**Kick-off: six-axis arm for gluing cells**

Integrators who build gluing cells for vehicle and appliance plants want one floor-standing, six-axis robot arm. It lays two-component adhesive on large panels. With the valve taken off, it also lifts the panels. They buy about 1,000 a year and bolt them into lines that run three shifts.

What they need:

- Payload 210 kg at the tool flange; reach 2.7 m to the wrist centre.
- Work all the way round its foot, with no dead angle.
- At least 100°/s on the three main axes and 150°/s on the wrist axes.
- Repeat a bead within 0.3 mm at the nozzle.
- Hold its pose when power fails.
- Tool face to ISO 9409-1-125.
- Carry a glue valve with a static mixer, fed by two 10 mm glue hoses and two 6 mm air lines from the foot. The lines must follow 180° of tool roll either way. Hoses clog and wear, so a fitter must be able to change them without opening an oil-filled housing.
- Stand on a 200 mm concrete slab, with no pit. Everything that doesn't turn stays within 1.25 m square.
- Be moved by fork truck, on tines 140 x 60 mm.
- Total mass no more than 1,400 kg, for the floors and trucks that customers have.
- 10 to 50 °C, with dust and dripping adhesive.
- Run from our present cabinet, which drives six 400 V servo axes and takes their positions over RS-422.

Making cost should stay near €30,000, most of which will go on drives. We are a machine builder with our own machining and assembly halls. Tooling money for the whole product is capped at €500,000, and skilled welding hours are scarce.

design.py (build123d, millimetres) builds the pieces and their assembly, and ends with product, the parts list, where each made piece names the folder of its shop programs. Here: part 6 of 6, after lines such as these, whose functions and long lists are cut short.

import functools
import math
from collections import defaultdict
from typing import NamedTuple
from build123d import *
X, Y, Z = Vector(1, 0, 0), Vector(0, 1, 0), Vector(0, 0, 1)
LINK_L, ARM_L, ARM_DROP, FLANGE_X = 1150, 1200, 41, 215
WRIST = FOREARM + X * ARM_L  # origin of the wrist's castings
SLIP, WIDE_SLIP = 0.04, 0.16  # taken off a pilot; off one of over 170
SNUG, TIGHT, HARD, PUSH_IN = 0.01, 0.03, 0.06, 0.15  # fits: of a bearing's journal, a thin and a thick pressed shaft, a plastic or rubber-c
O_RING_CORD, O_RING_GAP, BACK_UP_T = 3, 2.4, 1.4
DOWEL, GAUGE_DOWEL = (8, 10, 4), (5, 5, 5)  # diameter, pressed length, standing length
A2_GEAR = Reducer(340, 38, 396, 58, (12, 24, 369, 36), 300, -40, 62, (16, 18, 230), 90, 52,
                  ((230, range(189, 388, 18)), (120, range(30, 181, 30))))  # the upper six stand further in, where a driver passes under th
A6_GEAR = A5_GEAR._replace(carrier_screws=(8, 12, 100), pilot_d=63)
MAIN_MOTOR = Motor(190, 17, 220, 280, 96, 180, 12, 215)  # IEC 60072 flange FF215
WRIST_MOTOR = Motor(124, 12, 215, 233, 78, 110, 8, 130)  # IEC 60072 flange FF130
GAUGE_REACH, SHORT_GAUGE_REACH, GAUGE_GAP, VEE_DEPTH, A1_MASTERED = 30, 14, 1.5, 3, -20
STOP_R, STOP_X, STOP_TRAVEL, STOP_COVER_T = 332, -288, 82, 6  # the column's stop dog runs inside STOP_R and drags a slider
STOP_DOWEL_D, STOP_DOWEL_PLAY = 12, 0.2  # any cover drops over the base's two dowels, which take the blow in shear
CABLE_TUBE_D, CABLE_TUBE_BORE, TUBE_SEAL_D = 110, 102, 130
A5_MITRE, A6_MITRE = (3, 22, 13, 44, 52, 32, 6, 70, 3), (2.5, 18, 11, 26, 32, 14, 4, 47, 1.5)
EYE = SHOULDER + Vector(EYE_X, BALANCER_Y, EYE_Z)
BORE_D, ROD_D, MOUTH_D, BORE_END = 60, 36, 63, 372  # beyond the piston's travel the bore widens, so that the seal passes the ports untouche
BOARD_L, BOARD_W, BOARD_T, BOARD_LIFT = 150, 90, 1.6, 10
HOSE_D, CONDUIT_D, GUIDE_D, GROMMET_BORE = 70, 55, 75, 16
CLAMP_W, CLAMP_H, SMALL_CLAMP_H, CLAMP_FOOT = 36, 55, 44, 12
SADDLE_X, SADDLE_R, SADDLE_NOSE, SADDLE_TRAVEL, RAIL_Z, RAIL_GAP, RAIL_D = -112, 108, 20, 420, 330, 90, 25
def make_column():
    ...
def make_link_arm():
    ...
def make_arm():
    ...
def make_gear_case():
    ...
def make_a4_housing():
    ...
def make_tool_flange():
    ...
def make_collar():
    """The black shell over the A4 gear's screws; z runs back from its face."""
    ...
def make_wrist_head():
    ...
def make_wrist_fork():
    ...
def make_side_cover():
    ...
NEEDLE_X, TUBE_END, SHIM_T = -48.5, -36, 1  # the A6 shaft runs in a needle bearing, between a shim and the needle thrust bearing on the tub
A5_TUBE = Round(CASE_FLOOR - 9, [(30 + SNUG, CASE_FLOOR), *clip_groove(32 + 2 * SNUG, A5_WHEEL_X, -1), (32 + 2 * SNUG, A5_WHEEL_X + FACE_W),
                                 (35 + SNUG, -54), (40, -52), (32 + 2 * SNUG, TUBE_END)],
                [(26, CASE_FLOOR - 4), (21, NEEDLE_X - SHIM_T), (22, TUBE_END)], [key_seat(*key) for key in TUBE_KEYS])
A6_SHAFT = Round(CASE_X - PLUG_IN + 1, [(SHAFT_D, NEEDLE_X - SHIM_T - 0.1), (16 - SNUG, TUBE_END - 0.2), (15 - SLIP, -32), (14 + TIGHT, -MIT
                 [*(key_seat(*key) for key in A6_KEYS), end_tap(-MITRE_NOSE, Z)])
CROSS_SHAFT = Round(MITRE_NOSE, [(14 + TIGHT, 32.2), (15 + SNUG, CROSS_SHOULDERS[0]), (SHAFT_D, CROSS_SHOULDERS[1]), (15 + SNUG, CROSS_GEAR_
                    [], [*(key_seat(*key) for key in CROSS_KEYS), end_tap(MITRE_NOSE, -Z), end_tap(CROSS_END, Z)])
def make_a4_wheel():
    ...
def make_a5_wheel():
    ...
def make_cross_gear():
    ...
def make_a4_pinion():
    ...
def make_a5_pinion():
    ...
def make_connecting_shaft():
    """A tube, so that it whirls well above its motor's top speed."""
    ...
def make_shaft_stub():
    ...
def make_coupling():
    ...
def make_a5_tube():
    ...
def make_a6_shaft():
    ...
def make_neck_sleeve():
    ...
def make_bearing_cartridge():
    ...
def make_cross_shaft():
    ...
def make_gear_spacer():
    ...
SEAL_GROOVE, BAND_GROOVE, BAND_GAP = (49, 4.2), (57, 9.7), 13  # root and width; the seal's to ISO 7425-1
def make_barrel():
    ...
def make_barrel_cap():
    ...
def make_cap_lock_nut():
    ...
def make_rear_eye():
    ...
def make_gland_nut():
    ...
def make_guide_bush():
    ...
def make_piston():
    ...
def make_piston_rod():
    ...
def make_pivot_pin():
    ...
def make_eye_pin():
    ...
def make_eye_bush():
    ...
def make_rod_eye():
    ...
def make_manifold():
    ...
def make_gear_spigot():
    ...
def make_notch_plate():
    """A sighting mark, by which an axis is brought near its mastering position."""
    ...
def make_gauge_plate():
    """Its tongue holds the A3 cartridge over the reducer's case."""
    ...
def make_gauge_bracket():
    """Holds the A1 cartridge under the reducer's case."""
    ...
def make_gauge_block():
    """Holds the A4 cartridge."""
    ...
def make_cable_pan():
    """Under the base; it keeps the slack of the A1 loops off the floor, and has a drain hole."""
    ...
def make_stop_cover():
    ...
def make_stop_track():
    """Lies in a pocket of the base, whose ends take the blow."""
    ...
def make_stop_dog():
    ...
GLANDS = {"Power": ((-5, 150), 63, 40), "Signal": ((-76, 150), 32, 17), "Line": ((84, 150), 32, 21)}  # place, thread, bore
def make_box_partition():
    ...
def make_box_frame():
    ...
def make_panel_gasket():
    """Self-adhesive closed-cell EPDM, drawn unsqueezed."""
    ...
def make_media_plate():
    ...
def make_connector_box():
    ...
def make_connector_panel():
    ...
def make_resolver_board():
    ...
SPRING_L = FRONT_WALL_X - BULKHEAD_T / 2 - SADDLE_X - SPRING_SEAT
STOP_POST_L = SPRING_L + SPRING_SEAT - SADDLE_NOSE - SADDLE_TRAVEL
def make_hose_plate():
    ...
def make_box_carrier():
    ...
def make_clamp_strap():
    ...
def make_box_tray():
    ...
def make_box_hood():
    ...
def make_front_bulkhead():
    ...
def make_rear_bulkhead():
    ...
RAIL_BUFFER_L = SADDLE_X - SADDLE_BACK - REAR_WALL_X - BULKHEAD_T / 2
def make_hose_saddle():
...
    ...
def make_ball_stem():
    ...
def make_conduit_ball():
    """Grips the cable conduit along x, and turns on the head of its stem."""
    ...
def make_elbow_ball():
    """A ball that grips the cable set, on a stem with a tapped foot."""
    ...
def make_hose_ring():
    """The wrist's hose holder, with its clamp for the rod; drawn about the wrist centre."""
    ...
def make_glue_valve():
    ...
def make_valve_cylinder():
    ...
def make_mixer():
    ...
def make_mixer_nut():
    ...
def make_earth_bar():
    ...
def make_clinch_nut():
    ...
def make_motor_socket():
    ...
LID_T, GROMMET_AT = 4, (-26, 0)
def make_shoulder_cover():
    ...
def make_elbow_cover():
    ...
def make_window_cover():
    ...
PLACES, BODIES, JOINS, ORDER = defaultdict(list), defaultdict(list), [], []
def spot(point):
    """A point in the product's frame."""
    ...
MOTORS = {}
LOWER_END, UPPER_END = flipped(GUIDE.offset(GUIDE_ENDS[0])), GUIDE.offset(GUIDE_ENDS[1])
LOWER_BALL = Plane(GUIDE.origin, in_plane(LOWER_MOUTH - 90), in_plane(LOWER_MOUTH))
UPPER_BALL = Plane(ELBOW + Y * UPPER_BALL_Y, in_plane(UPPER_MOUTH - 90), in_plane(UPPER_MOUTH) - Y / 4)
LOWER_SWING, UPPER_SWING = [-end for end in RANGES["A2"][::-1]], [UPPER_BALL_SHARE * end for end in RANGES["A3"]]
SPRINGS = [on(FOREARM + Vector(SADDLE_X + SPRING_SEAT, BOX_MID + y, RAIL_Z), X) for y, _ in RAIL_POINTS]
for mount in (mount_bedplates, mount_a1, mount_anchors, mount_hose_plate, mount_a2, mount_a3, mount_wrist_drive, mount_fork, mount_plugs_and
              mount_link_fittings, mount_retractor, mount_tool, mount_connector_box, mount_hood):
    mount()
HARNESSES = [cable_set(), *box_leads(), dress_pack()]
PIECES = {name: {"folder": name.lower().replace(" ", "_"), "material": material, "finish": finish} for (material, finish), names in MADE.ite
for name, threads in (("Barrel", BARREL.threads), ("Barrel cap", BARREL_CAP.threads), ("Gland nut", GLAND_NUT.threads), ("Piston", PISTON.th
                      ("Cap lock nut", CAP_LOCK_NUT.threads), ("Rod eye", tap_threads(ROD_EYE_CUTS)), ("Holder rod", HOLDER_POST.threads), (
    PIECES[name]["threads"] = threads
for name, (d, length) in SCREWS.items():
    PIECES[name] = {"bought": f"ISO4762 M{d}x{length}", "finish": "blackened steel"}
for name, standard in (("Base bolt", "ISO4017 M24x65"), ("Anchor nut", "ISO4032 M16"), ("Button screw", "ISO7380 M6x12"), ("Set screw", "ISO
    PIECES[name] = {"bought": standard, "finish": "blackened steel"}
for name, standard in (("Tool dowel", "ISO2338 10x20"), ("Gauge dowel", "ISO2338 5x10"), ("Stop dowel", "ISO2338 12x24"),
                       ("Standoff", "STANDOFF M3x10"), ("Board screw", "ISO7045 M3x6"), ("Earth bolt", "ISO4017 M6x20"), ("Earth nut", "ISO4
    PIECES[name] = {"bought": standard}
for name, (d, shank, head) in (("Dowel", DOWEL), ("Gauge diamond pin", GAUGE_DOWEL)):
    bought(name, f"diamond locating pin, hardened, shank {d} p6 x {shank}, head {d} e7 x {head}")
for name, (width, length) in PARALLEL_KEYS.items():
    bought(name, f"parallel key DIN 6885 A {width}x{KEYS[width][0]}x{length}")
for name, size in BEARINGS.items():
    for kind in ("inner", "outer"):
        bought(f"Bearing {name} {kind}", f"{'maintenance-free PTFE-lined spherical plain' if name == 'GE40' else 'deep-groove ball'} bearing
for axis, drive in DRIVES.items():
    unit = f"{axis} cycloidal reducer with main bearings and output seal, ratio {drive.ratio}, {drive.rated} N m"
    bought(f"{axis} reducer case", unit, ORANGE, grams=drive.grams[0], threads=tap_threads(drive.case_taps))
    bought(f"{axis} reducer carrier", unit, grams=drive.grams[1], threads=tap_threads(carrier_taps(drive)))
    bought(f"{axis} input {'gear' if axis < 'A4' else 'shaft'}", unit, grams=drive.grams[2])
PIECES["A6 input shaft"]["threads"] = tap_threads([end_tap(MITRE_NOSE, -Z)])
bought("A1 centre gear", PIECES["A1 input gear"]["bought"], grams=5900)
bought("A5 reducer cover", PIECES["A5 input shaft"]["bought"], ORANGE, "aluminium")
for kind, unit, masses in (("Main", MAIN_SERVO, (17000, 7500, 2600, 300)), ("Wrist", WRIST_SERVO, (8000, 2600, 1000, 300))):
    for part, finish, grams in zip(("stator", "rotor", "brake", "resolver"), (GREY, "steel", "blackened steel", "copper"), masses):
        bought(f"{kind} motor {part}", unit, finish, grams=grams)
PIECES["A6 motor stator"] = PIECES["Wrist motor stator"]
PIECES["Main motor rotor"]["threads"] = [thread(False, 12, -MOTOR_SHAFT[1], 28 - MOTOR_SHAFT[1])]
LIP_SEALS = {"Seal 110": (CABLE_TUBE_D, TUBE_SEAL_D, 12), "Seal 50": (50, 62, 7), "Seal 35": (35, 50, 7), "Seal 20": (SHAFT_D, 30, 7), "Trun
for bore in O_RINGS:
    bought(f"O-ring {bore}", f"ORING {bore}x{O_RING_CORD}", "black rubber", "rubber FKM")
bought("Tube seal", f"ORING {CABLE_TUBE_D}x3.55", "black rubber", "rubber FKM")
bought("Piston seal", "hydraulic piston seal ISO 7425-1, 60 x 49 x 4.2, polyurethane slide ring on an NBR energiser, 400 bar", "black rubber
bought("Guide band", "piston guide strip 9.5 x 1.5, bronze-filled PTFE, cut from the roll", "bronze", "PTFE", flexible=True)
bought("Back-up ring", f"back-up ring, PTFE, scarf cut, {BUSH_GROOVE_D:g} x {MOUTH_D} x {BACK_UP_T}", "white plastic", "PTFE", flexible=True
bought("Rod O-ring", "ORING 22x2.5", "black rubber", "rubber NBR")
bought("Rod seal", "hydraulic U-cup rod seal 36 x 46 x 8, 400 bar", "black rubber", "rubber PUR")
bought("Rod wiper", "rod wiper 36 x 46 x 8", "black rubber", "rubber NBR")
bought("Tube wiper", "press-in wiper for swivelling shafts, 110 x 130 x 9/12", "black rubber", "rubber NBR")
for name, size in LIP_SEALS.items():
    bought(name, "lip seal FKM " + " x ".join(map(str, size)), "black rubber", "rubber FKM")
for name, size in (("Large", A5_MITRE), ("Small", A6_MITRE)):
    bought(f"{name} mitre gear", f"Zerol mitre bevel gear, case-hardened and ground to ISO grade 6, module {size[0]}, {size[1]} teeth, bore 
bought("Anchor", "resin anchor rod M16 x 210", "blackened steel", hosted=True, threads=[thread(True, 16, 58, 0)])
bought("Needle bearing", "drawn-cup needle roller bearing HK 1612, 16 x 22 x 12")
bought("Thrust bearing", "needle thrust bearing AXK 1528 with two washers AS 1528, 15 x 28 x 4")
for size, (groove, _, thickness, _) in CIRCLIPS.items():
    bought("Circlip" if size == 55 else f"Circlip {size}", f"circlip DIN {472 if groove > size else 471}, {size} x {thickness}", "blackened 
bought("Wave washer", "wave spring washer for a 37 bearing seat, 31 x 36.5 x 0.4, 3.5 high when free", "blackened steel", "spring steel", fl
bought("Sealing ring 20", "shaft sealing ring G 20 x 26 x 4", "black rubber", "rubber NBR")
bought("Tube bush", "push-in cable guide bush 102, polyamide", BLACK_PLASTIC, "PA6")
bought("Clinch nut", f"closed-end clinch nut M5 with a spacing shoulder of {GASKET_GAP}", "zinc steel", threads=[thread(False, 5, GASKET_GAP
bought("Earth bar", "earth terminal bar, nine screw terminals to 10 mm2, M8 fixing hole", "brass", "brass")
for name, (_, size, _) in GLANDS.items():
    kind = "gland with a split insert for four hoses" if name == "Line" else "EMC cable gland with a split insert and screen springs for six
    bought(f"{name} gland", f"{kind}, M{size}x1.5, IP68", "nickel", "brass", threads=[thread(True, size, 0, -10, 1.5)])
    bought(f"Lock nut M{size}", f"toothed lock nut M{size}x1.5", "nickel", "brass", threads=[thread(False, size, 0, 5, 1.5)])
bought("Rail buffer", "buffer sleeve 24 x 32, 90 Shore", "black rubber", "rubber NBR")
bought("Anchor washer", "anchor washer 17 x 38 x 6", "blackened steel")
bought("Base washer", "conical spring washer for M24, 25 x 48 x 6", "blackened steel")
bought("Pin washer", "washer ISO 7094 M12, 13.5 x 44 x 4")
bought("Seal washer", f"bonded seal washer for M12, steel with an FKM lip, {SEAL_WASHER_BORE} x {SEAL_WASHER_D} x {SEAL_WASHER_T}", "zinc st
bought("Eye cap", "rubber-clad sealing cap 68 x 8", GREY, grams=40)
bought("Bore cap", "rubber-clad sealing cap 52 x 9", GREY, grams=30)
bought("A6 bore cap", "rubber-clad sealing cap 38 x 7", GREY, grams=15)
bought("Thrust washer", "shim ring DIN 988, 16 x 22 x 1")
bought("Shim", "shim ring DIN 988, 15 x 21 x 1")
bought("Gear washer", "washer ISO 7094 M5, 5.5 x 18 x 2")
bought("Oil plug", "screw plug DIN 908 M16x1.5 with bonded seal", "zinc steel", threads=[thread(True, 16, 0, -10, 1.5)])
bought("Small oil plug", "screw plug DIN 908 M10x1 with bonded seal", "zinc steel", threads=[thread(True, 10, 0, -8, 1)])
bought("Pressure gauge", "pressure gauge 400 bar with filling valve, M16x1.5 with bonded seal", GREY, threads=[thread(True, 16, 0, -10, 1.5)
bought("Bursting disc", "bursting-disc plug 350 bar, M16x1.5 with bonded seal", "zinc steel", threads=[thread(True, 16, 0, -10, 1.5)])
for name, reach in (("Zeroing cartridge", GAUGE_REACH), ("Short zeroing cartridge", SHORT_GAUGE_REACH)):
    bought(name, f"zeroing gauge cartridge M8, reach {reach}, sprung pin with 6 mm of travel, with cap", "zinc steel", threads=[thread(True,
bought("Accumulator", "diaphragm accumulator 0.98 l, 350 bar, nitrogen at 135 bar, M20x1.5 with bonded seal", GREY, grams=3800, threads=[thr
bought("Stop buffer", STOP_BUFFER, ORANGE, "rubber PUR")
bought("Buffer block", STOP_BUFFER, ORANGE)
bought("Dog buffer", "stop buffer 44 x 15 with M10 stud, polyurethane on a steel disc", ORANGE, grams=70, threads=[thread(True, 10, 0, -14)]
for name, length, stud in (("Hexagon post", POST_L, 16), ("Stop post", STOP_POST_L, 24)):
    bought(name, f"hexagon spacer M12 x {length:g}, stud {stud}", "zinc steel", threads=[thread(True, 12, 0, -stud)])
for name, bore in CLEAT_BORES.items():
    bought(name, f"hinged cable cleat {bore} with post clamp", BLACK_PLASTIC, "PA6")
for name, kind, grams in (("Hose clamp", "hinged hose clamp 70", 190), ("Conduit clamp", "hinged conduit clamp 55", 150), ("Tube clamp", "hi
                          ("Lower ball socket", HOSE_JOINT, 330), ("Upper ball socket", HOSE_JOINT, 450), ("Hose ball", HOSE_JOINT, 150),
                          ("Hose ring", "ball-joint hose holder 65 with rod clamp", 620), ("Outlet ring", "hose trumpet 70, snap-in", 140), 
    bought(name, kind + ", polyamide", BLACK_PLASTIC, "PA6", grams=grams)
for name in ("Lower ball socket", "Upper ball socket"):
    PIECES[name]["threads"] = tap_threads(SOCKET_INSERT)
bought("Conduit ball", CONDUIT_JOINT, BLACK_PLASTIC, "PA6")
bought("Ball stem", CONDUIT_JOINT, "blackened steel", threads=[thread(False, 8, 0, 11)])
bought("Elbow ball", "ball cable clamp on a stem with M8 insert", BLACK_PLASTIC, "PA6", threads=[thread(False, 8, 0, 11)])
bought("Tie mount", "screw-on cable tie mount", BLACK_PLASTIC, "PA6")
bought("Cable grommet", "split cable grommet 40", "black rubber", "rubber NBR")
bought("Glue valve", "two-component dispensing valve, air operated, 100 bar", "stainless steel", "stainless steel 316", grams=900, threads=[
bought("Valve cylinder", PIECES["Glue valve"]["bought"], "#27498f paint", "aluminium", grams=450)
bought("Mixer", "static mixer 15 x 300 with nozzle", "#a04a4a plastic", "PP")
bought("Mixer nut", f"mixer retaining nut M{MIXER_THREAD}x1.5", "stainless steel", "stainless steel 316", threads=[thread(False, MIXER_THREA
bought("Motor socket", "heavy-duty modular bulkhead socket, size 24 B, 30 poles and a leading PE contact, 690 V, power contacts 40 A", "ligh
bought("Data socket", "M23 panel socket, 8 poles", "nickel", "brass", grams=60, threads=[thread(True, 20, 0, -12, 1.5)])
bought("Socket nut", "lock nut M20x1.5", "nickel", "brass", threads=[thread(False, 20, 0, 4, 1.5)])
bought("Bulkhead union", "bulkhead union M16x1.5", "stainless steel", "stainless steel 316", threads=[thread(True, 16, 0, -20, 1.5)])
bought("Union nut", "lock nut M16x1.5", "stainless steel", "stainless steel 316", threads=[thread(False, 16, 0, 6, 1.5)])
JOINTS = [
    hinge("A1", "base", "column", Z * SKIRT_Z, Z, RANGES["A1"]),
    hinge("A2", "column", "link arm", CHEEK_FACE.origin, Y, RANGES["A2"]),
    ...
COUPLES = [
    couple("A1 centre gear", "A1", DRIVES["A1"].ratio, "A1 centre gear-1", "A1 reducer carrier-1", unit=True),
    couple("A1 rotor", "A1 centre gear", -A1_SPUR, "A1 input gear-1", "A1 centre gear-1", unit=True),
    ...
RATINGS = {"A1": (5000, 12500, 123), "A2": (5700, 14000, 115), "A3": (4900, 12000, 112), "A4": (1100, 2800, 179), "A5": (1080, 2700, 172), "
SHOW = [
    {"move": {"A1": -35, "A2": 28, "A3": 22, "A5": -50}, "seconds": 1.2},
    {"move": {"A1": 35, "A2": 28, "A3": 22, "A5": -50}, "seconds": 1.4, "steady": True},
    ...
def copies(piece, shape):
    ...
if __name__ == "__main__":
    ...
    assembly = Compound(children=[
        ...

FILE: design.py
        *copies("Stop cover", make_stop_cover()),  # Stop cover
        *copies("Stop track", make_stop_track()),  # Stop track
        *copies("Cable pan", make_cable_pan()),  # Cable pan
        *copies("Column", make_column()),  # Column
        *copies("Gear spigot", make_gear_spigot()),  # Gear spigot
        *copies("Stop dog", make_stop_dog()),  # Stop dog
        *copies("Hose plate", make_hose_plate()),  # Hose plate
        *copies("Link arm", make_link_arm()),  # Link arm
        *copies("Arm", make_arm()),  # Arm
        *copies("A5 tube", make_a5_tube()),  # A5 tube
        *copies("A6 shaft", make_a6_shaft()),  # A6 shaft
        *copies("Neck sleeve", make_neck_sleeve()),  # Neck sleeve
        *copies("Gear case", make_gear_case()),  # Gear case
        *copies("Wrist head", make_wrist_head()),  # Wrist head
        *copies("A4 housing", make_a4_housing()),  # A4 housing
        *copies("A4 wheel", make_a4_wheel()),  # A4 wheel
        *copies("A4 pinion", make_a4_pinion()),  # A4 pinion
        *copies("A5 wheel", make_a5_wheel()),  # A5 wheel
        *copies("A5 pinion", make_a5_pinion()),  # A5 pinion
        *copies("Coupling", make_coupling()),  # Coupling
        *copies("Connecting shaft", make_connecting_shaft()),  # Connecting shaft
        *copies("Shaft stub", make_shaft_stub()),  # Shaft stub
        *copies("Collar", make_collar()),  # Collar
        *copies("Cross shaft", make_cross_shaft()),  # Cross shaft
        *copies("Bearing cartridge", make_bearing_cartridge()),  # Bearing cartridge
        *copies("Wrist fork", make_wrist_fork()),  # Wrist fork
        *copies("Cross gear", make_cross_gear()),  # Cross gear
        *copies("Gear spacer", make_gear_spacer()),  # Gear spacer
        *copies("Side cover", make_side_cover()),  # Side cover
        *copies("Tool flange", make_tool_flange()),  # Tool flange
        *copies("Notch plate", make_notch_plate()),  # Notch plate
        *copies("Gauge plate", make_gauge_plate()),  # Gauge plate
        *copies("Gauge bracket", make_gauge_bracket()),  # Gauge bracket
        *copies("Gauge block", make_gauge_block()),  # Gauge block
        *copies("Piston rod", make_piston_rod()),  # Piston rod
        *copies("Piston", make_piston()),  # Piston
        *copies("Guide bush", make_guide_bush()),  # Guide bush
        *copies("Barrel", make_barrel()),  # Barrel
        *copies("Barrel cap", make_barrel_cap()),  # Barrel cap
        *copies("Cap lock nut", make_cap_lock_nut()),  # Cap lock nut
        *copies("Rear eye", make_rear_eye()),  # Rear eye
        *copies("Manifold", make_manifold()),  # Manifold
        *copies("Gland nut", make_gland_nut()),  # Gland nut
        *copies("Rod eye", make_rod_eye()),  # Rod eye
        *copies("Pivot pin", make_pivot_pin()),  # Pivot pin
        *copies("Eye pin", make_eye_pin()),  # Eye pin
        *copies("Eye bush", make_eye_bush()),  # Eye bush
        *copies("Shoulder cover", make_shoulder_cover()),  # Shoulder cover
        *copies("Elbow cover", make_elbow_cover()),  # Elbow cover
        *copies("Guide tube", make_guide_tube()),  # Guide tube
        *copies("Window cover", make_window_cover()),  # Window cover
        *copies("Box tray", make_box_tray()),  # Box tray
        *copies("Box carrier", make_box_carrier()),  # Box carrier
        *copies("Rear bulkhead", make_rear_bulkhead()),  # Rear bulkhead
        *copies("Saddle rail", make_saddle_rail()),  # Saddle rail
        *copies("Hose saddle", make_hose_saddle()),  # Hose saddle
        *copies("Return spring", make_return_spring()),  # Return spring
        *copies("Front bulkhead", make_front_bulkhead()),  # Front bulkhead
        *copies("Clamp strap", make_clamp_strap()),  # Clamp strap
        *copies("Holder ring", make_holder_ring()),  # Holder ring
        *copies("Holder rod", make_holder_rod()),  # Holder rod
        *copies("Valve bracket", make_valve_bracket()),  # Valve bracket
        *copies("Centring ring", make_centring_ring()),  # Centring ring
        *copies("Connector box", make_connector_box()),  # Connector box
        *copies("Box frame", make_box_frame()),  # Box frame
        *copies("Panel gasket", make_panel_gasket()),  # Panel gasket
        *copies("Resolver board", make_resolver_board()),  # Resolver board
        *copies("Connector panel", make_connector_panel()),  # Connector panel
        *copies("Box partition", make_box_partition()),  # Box partition
        *copies("Media plate", make_media_plate()),  # Media plate
        *copies("Box hood", make_box_hood()),  # Box hood
        *copies("Anchor", make_anchor()),  # Anchor
        *copies("Anchor washer", stepped(0, (38, 6), bore=17)),  # Anchor washer
        *copies("Anchor nut", hex_part(24, 14.8, bore=16)),  # Anchor nut
        *copies("A1 reducer case", reducer_case(DRIVES["A1"])),  # A1 reducer case
        *copies("A1 reducer carrier", reducer_carrier(DRIVES["A1"])),  # A1 reducer carrier
        *copies("A1 centre gear", make_a1_centre_gear()),  # A1 centre gear
        *copies("O-ring 395", o_ring(395, O_RING_CORD)),  # O-ring 395
        *copies("Tube seal", o_ring(CABLE_TUBE_D, 3.55)),  # Tube seal
        *copies("Tube bush", make_tube_bush()),  # Tube bush
        *copies("Hexagon post", hex_part(19, POST_L, 12, 16)),  # Hexagon post
        *copies("Cable cleat", cleat(CLEAT_BORES["Cable cleat"])),  # Cable cleat
        *copies("Line cleat", cleat(CLEAT_BORES["Line cleat"])),  # Line cleat
        *copies("Dowel", diamond_pin(*DOWEL)),  # Dowel
        *copies("Stop dowel", stepped(0, (STOP_DOWEL_D, 24))),  # Stop dowel
        *copies("Gauge dowel", stepped(0, (5, 10))),  # Gauge dowel
        *copies("Gauge diamond pin", diamond_pin(*GAUGE_DOWEL)),  # Gauge diamond pin
        *copies("Seal 110", lip_seal(*LIP_SEALS["Seal 110"])),  # Seal 110
        *copies("Tube wiper", make_tube_wiper()),  # Tube wiper
        *copies("Bearing 61826 inner", bearing_ring("61826", True)),  # Bearing 61826 inner
        *copies("Bearing 61826 outer", bearing_ring("61826", False)),  # Bearing 61826 outer
        *copies("Bearing 61828 inner", bearing_ring("61828", True)),  # Bearing 61828 inner
        *copies("Bearing 61828 outer", bearing_ring("61828", False)),  # Bearing 61828 outer
        *copies("Base washer", stepped(0, (48, 6), bore=25)),  # Base washer
        *copies("Base bolt", hex_part(36, 15, 24, 65)),  # Base bolt
        *copies("Dog buffer", stepped(-14, (10, 0), (44, 15))),  # Dog buffer
        *copies("Main motor stator", motor_stator(MAIN_MOTOR)),  # Main motor stator
        *copies("Main motor rotor", motor_rotor(MAIN_MOTOR)),  # Main motor rotor
        *copies("Main motor brake", motor_ring(MAIN_MOTOR, 3)),  # Main motor brake
        *copies("Main motor resolver", motor_ring(MAIN_MOTOR, 5)),  # Main motor resolver
        *copies("A1 input gear", input_gear(94)),  # A1 input gear
        *copies("O-ring 174", o_ring(174, O_RING_CORD)),  # O-ring 174
        *copies("Hose clamp", hose_clamp(HOSE_D, CLAMP_H)),  # Hose clamp
        *copies("Conduit clamp", hose_clamp(CONDUIT_D, SMALL_CLAMP_H)),  # Conduit clamp
        *copies("A2 reducer case", reducer_case(DRIVES["A2"])),  # A2 reducer case
        *copies("A2 reducer carrier", reducer_carrier(DRIVES["A2"])),  # A2 reducer carrier
        *copies("O-ring 335", o_ring(335, O_RING_CORD)),  # O-ring 335
        *copies("Bore cap", stepped(0, (A2_GEAR.bore + PUSH_IN, 9))),  # Bore cap
        *copies("Oil plug", screw_plug(16, 10, 21, 4, 8)),  # Oil plug
        *copies("Small oil plug", screw_plug(10, 8, 14, 3, 5)),  # Small oil plug
        *copies("Stop buffer", make_stop_buffer()),  # Stop buffer
        *copies("Buffer block", make_buffer_block()),  # Buffer block
        *copies("A2 input gear", input_gear(106)),  # A2 input gear
        *copies("A3 reducer case", reducer_case(DRIVES["A3"])),  # A3 reducer case
        *copies("A3 reducer carrier", reducer_carrier(DRIVES["A3"])),  # A3 reducer carrier
        *copies("O-ring 267", o_ring(267, O_RING_CORD)),  # O-ring 267
        *copies("Seal 50", lip_seal(*LIP_SEALS["Seal 50"])),  # Seal 50
        *copies("Zeroing cartridge", gauge_cartridge(GAUGE_REACH)),  # Zeroing cartridge
        *copies("Short zeroing cartridge", gauge_cartridge(SHORT_GAUGE_REACH)),  # Short zeroing cartridge
        *copies("A3 input gear", input_gear(238)),  # A3 input gear
        *copies("Seal washer", stepped(0, (SEAL_WASHER_D, SEAL_WASHER_T), bore=SEAL_WASHER_BORE)),  # Seal washer
        *copies("Needle bearing", stepped(0, (22 + 2 * SNUG, 12), bore=16 + SLIP)),  # Needle bearing
        *copies("Thrust bearing", stepped(0, (28, 4 - SLIP), bore=15)),  # Thrust bearing
        *copies("Circlip", circlip(55)),  # Circlip
        *copies("Circlip 32", circlip(32)),  # Circlip 32
        *copies("Circlip 35", circlip(35)),  # Circlip 35
        *copies("Circlip 50", circlip(50)),  # Circlip 50
        *copies("Bearing 61907 inner", bearing_ring("61907", True)),  # Bearing 61907 inner
        *copies("Bearing 61907 outer", bearing_ring("61907", False)),  # Bearing 61907 outer
        *copies("Thrust washer", stepped(0, (21.9, SHIM_T), bore=16.1)),  # Thrust washer
        *copies("Key 4x12", parallel_key(4, 12)),  # Key 4x12
        *copies("Key 6x14", parallel_key(6, 14)),  # Key 6x14
        *copies("Large mitre gear", mitre_gear(*A5_MITRE)),  # Large mitre gear
        *copies("Small mitre gear", mitre_gear(*A6_MITRE)),  # Small mitre gear
        *copies("Gear washer", stepped(0, (18, 2), bore=5.5)),  # Gear washer
        *copies("A4 reducer case", reducer_case(DRIVES["A4"])),  # A4 reducer case
        *copies("A4 reducer carrier", reducer_carrier(DRIVES["A4"])),  # A4 reducer carrier
        *copies("A4 input shaft", make_a4_input()),  # A4 input shaft
        *copies("O-ring 179", o_ring(179, O_RING_CORD)),  # O-ring 179
        *copies("Seal 20", lip_seal(*LIP_SEALS["Seal 20"])),  # Seal 20
        *copies("Sealing ring 20", make_sealing_ring()),  # Sealing ring 20
        *copies("Seal 35", lip_seal(*LIP_SEALS["Seal 35"])),  # Seal 35
        *copies("Wave washer", make_wave_washer()),  # Wave washer
        *copies("Bearing 61904 inner", bearing_ring("61904", True)),  # Bearing 61904 inner
        *copies("Bearing 61904 outer", bearing_ring("61904", False)),  # Bearing 61904 outer
        *copies("Key 8x14", parallel_key(8, 14)),  # Key 8x14
        *copies("Bearing 61906 inner", bearing_ring("61906", True)),  # Bearing 61906 inner
        *copies("Bearing 61906 outer", bearing_ring("61906", False)),  # Bearing 61906 outer
        *copies("Key 6x25", parallel_key(6, 25)),  # Key 6x25
        *copies("Set screw", stepped(-6, (6, 0))),  # Set screw
        *copies("A6 motor stator", motor_stator(WRIST_MOTOR, 1)),  # A6 motor stator
        *copies("Wrist motor rotor", motor_rotor(WRIST_MOTOR)),  # Wrist motor rotor
        *copies("Wrist motor brake", motor_ring(WRIST_MOTOR, 3)),  # Wrist motor brake
        *copies("Wrist motor resolver", motor_ring(WRIST_MOTOR, 5)),  # Wrist motor resolver
        *copies("Wrist motor stator", motor_stator(WRIST_MOTOR, -1)),  # Wrist motor stator
        *copies("A5 reducer case", reducer_case(DRIVES["A5"])),  # A5 reducer case
        *copies("A5 reducer carrier", reducer_carrier(DRIVES["A5"])),  # A5 reducer carrier
        *copies("A5 input shaft", make_a5_input()),  # A5 input shaft
        *copies("O-ring 151", o_ring(151, O_RING_CORD)),  # O-ring 151
        *copies("A6 reducer case", reducer_case(DRIVES["A6"])),  # A6 reducer case
        *copies("A6 reducer carrier", reducer_carrier(DRIVES["A6"])),  # A6 reducer carrier
        *copies("A6 input shaft", make_a6_input()),  # A6 input shaft
        *copies("A6 bore cap", stepped(0, (A6_GEAR.bore + PUSH_IN, 7))),  # A6 bore cap
        *copies("Bearing 6202 inner", bearing_ring("6202", True)),  # Bearing 6202 inner
        *copies("Bearing 6202 outer", bearing_ring("6202", False)),  # Bearing 6202 outer
        *copies("Bearing 6302 inner", bearing_ring("6302", True)),  # Bearing 6302 inner
        *copies("Bearing 6302 outer", bearing_ring("6302", False)),  # Bearing 6302 outer
        *copies("Shim", stepped(0, (21, SHIM_T), bore=15.1)),  # Shim
        *copies("Bearing 61910 inner", bearing_ring("61910", True)),  # Bearing 61910 inner
        *copies("Bearing 61910 outer", bearing_ring("61910", False)),  # Bearing 61910 outer
        *copies("Trunnion seal", lip_seal(*LIP_SEALS["Trunnion seal"])),  # Trunnion seal
        *copies("A5 reducer cover", make_a5_reducer_cover()),  # A5 reducer cover
        *copies("Button screw", button_screw(12)),  # Button screw
        *copies("Rod O-ring", o_ring(22, 2.5)),  # Rod O-ring
        *copies("Piston seal", stepped(-2, (BORE_D + 0.6, 2), bore=SEAL_GROOVE[0] - 0.6)),  # Piston seal
        *copies("Guide band", make_guide_band()),  # Guide band
        *copies("O-ring 58", o_ring(58, O_RING_CORD)),  # O-ring 58
        *copies("Back-up ring", make_back_up_ring()),  # Back-up ring
        *copies("Rod seal", lip_seal(ROD_D, 46, 8, 0.6)),  # Rod seal
        *copies("Rod wiper", lip_seal(ROD_D, 46, 8, 0.5)),  # Rod wiper
        *copies("Bearing GE40 inner", bearing_ring("GE40", True)),  # Bearing GE40 inner
        *copies("Bearing GE40 outer", bearing_ring("GE40", False)),  # Bearing GE40 outer
        *copies("Pressure gauge", stepped(-10, (16, 0), (19, 4), (26, 14))),  # Pressure gauge
        *copies("Bursting disc", make_bursting_disc()),  # Bursting disc
        *copies("Accumulator", make_accumulator()),  # Accumulator
        *copies("Pin washer", stepped(0, (44, 4), bore=13.5)),  # Pin washer
        *copies("Eye cap", stepped(0, (68 + PUSH_IN, 8))),  # Eye cap
        *copies("Conduit ball", make_conduit_ball()),  # Conduit ball
        *copies("Ball stem", make_ball_stem()),  # Ball stem
        *copies("Elbow ball", make_elbow_ball()),  # Elbow ball
        *copies("Tube clamp", hose_clamp(GUIDE_D, CLAMP_H)),  # Tube clamp
        *copies("Lower ball socket", ball_socket(LOWER_END, LOWER_BALL, LOWER_SWING)),  # Lower ball socket
        *copies("Hose ball", make_hose_ball()),  # Hose ball
        *copies("Upper ball socket", ball_socket(UPPER_END, UPPER_BALL, UPPER_SWING)),  # Upper ball socket
        *copies("Cable grommet", stepped(-3, (46, 0), (40, LID_T), (48, LID_T + 5), bore=GROMMET_BORE)),  # Cable grommet
        *copies("Rail buffer", stepped(0, (32, RAIL_BUFFER_L), bore=RAIL_D - 1)),  # Rail buffer
        *copies("Stop post", hex_part(19, STOP_POST_L, 12, 24)),  # Stop post
        *copies("Outlet ring", hose_port(88, 108, HOSE_D + 13, 18, 80)),  # Outlet ring
        *copies("Inlet gland", make_inlet_gland()),  # Inlet gland
        *copies("Tie mount", make_tie_mount()),  # Tie mount
        *copies("Hose ring", make_hose_ring()),  # Hose ring

        *copies("Tool dowel", stepped(0, (10, 20))),  # Tool dowel
        *copies("Glue valve", make_glue_valve()),  # Glue valve
        *copies("Valve cylinder", make_valve_cylinder()),  # Valve cylinder
        *copies("Mixer", make_mixer()),  # Mixer
        *copies("Mixer nut", make_mixer_nut()),  # Mixer nut
        *copies("Clinch nut", make_clinch_nut()),  # Clinch nut
        *copies("Standoff", stepped(0, (4.2, BOARD_LIFT), bore=3)),  # Standoff
        *copies("Board screw", stepped(-6, (3, 0), (5.6, 2.4))),  # Board screw
        *copies("Motor socket", make_motor_socket()),  # Motor socket
        *copies("Data socket", stepped(-12, (20, 0), (28, 4), (23, 22))),  # Data socket
        *copies("Socket nut", hex_part(24, 4, bore=20)),  # Socket nut
        *copies("Bulkhead union", hex_part(22, 24, 16, 20, 6)),  # Bulkhead union
        *copies("Union nut", hex_part(22, 6, bore=16)),  # Union nut
        *copies("Power gland", gland(*GLANDS["Power"][1:])),  # Power gland
        *copies("Signal gland", gland(*GLANDS["Signal"][1:])),  # Signal gland
        *copies("Line gland", gland(*GLANDS["Line"][1:])),  # Line gland
        *copies("Lock nut M63", hex_part(70, 5, bore=63)),  # Lock nut M63
        *copies("Lock nut M32", hex_part(36, 5, bore=32)),  # Lock nut M32
        *copies("Earth bolt", hex_part(10, 4, 6, 20)),  # Earth bolt
        *copies("Earth nut", hex_part(10, 5.2, bore=6)),  # Earth nut
        *copies("Earth bar", make_earth_bar()),  # Earth bar
        *copies("Screw M4x10", cap_screw(4, 10)),  # Screw M4x10
        *copies("Screw M5x8", cap_screw(5, 8)),  # Screw M5x8
        *copies("Screw M5x10", cap_screw(5, 10)),  # Screw M5x10
        *copies("Screw M5x12", cap_screw(5, 12)),  # Screw M5x12
        *copies("Screw M5x80", cap_screw(5, 80)),  # Screw M5x80
        *copies("Screw M6x16", cap_screw(6, 16)),  # Screw M6x16
        *copies("Screw M6x20", cap_screw(6, 20)),  # Screw M6x20
        *copies("Screw M6x25", cap_screw(6, 25)),  # Screw M6x25
        *copies("Screw M6x45", cap_screw(6, 45)),  # Screw M6x45
        *copies("Screw M8x12", cap_screw(8, 12)),  # Screw M8x12
        *copies("Screw M8x16", cap_screw(8, 16)),  # Screw M8x16
        *copies("Screw M8x20", cap_screw(8, 20)),  # Screw M8x20
        *copies("Screw M8x25", cap_screw(8, 25)),  # Screw M8x25
        *copies("Screw M8x55", cap_screw(8, 55)),  # Screw M8x55
        *copies("Screw M8x65", cap_screw(8, 65)),  # Screw M8x65
        *copies("Screw M10x20", cap_screw(10, 20)),  # Screw M10x20
        *copies("Screw M10x25", cap_screw(10, 25)),  # Screw M10x25
        *copies("Screw M10x30", cap_screw(10, 30)),  # Screw M10x30
        *copies("Screw M10x60", cap_screw(10, 60)),  # Screw M10x60
        *copies("Screw M10x80", cap_screw(10, 80)),  # Screw M10x80
        *copies("Screw M10x120", cap_screw(10, 120)),  # Screw M10x120
        *copies("Screw M10x200", cap_screw(10, 200)),  # Screw M10x200
        *copies("Screw M12x25", cap_screw(12, 25)),  # Screw M12x25
        *copies("Screw M12x30", cap_screw(12, 30)),  # Screw M12x30
        *copies("Screw M12x35", cap_screw(12, 35)),  # Screw M12x35
        *copies("Screw M12x40", cap_screw(12, 40)),  # Screw M12x40
        *copies("Screw M12x50", cap_screw(12, 50)),  # Screw M12x50
        *copies("Screw M12x55", cap_screw(12, 55)),  # Screw M12x55
        *copies("Screw M12x150", cap_screw(12, 150)),  # Screw M12x150
        *copies("Screw M16x55", cap_screw(16, 55)),  # Screw M16x55
        *copies("Screw M16x60", cap_screw(16, 60)),  # Screw M16x60
    ])
    product = {
        "name": "Six-axis gluing robot, 210 kg, 2.7 m",
        "yearly": 1000,
        "pieces": PIECES,
        "bodies": BODIES,
        "joins": JOINS,
        "joints": JOINTS,
        "loops": [{"between": ["rod", "link arm"], "at": spot(EYE), "axis": tuple(Y)}],
        "couples": COUPLES,
        "stops": [{"joint": "A1 stop", "at": s * STOP_TRAVEL, "between": ["Stop slider-1", "Stop track-1"]} for s in (1, -1)],
        "springs": [{"copy": f"Return spring-{k}", "from": ["saddle", spot(spring.origin)], "to": ["arm", spot(spring.offset(SPRING_L).origin)]} for k, spring in enumerate(SPRINGS, 1)],
        "drives": [{"joint": axis, "by": MOTORS[axis][0], "rated": rated, "peak": peak, "speed": speed, "brake": True, **{"A5": {"with": "A4"}, "A6": {"with": "A5"}}.get(axis, {})}
                   for axis, (rated, peak, speed) in RATINGS.items()],
        "tools": [{"on": "Tool flange-1", "at": spot(WRIST + X * FLANGE_X), "payload_kg": 210}],
        "harnesses": HARNESSES,
        "order": ORDER,
        "show": SHOW,
        "stands": False,
        "mounted": [f"{piece}-{k + 1}" for piece in ("Bedplate", "Anchor") for k in range(len(PLACES[piece]))],
        # 1,070 kg for the arm, 58 for the anchor set, and an estimated 35 for dress pack and valve
        "spec": {"grams": 1163000, "volts": 400, "mates": [["Tool flange-1", "PCD 125"]], "loads": [{"in": "Barrel-1", "bar": 295}]},
    }
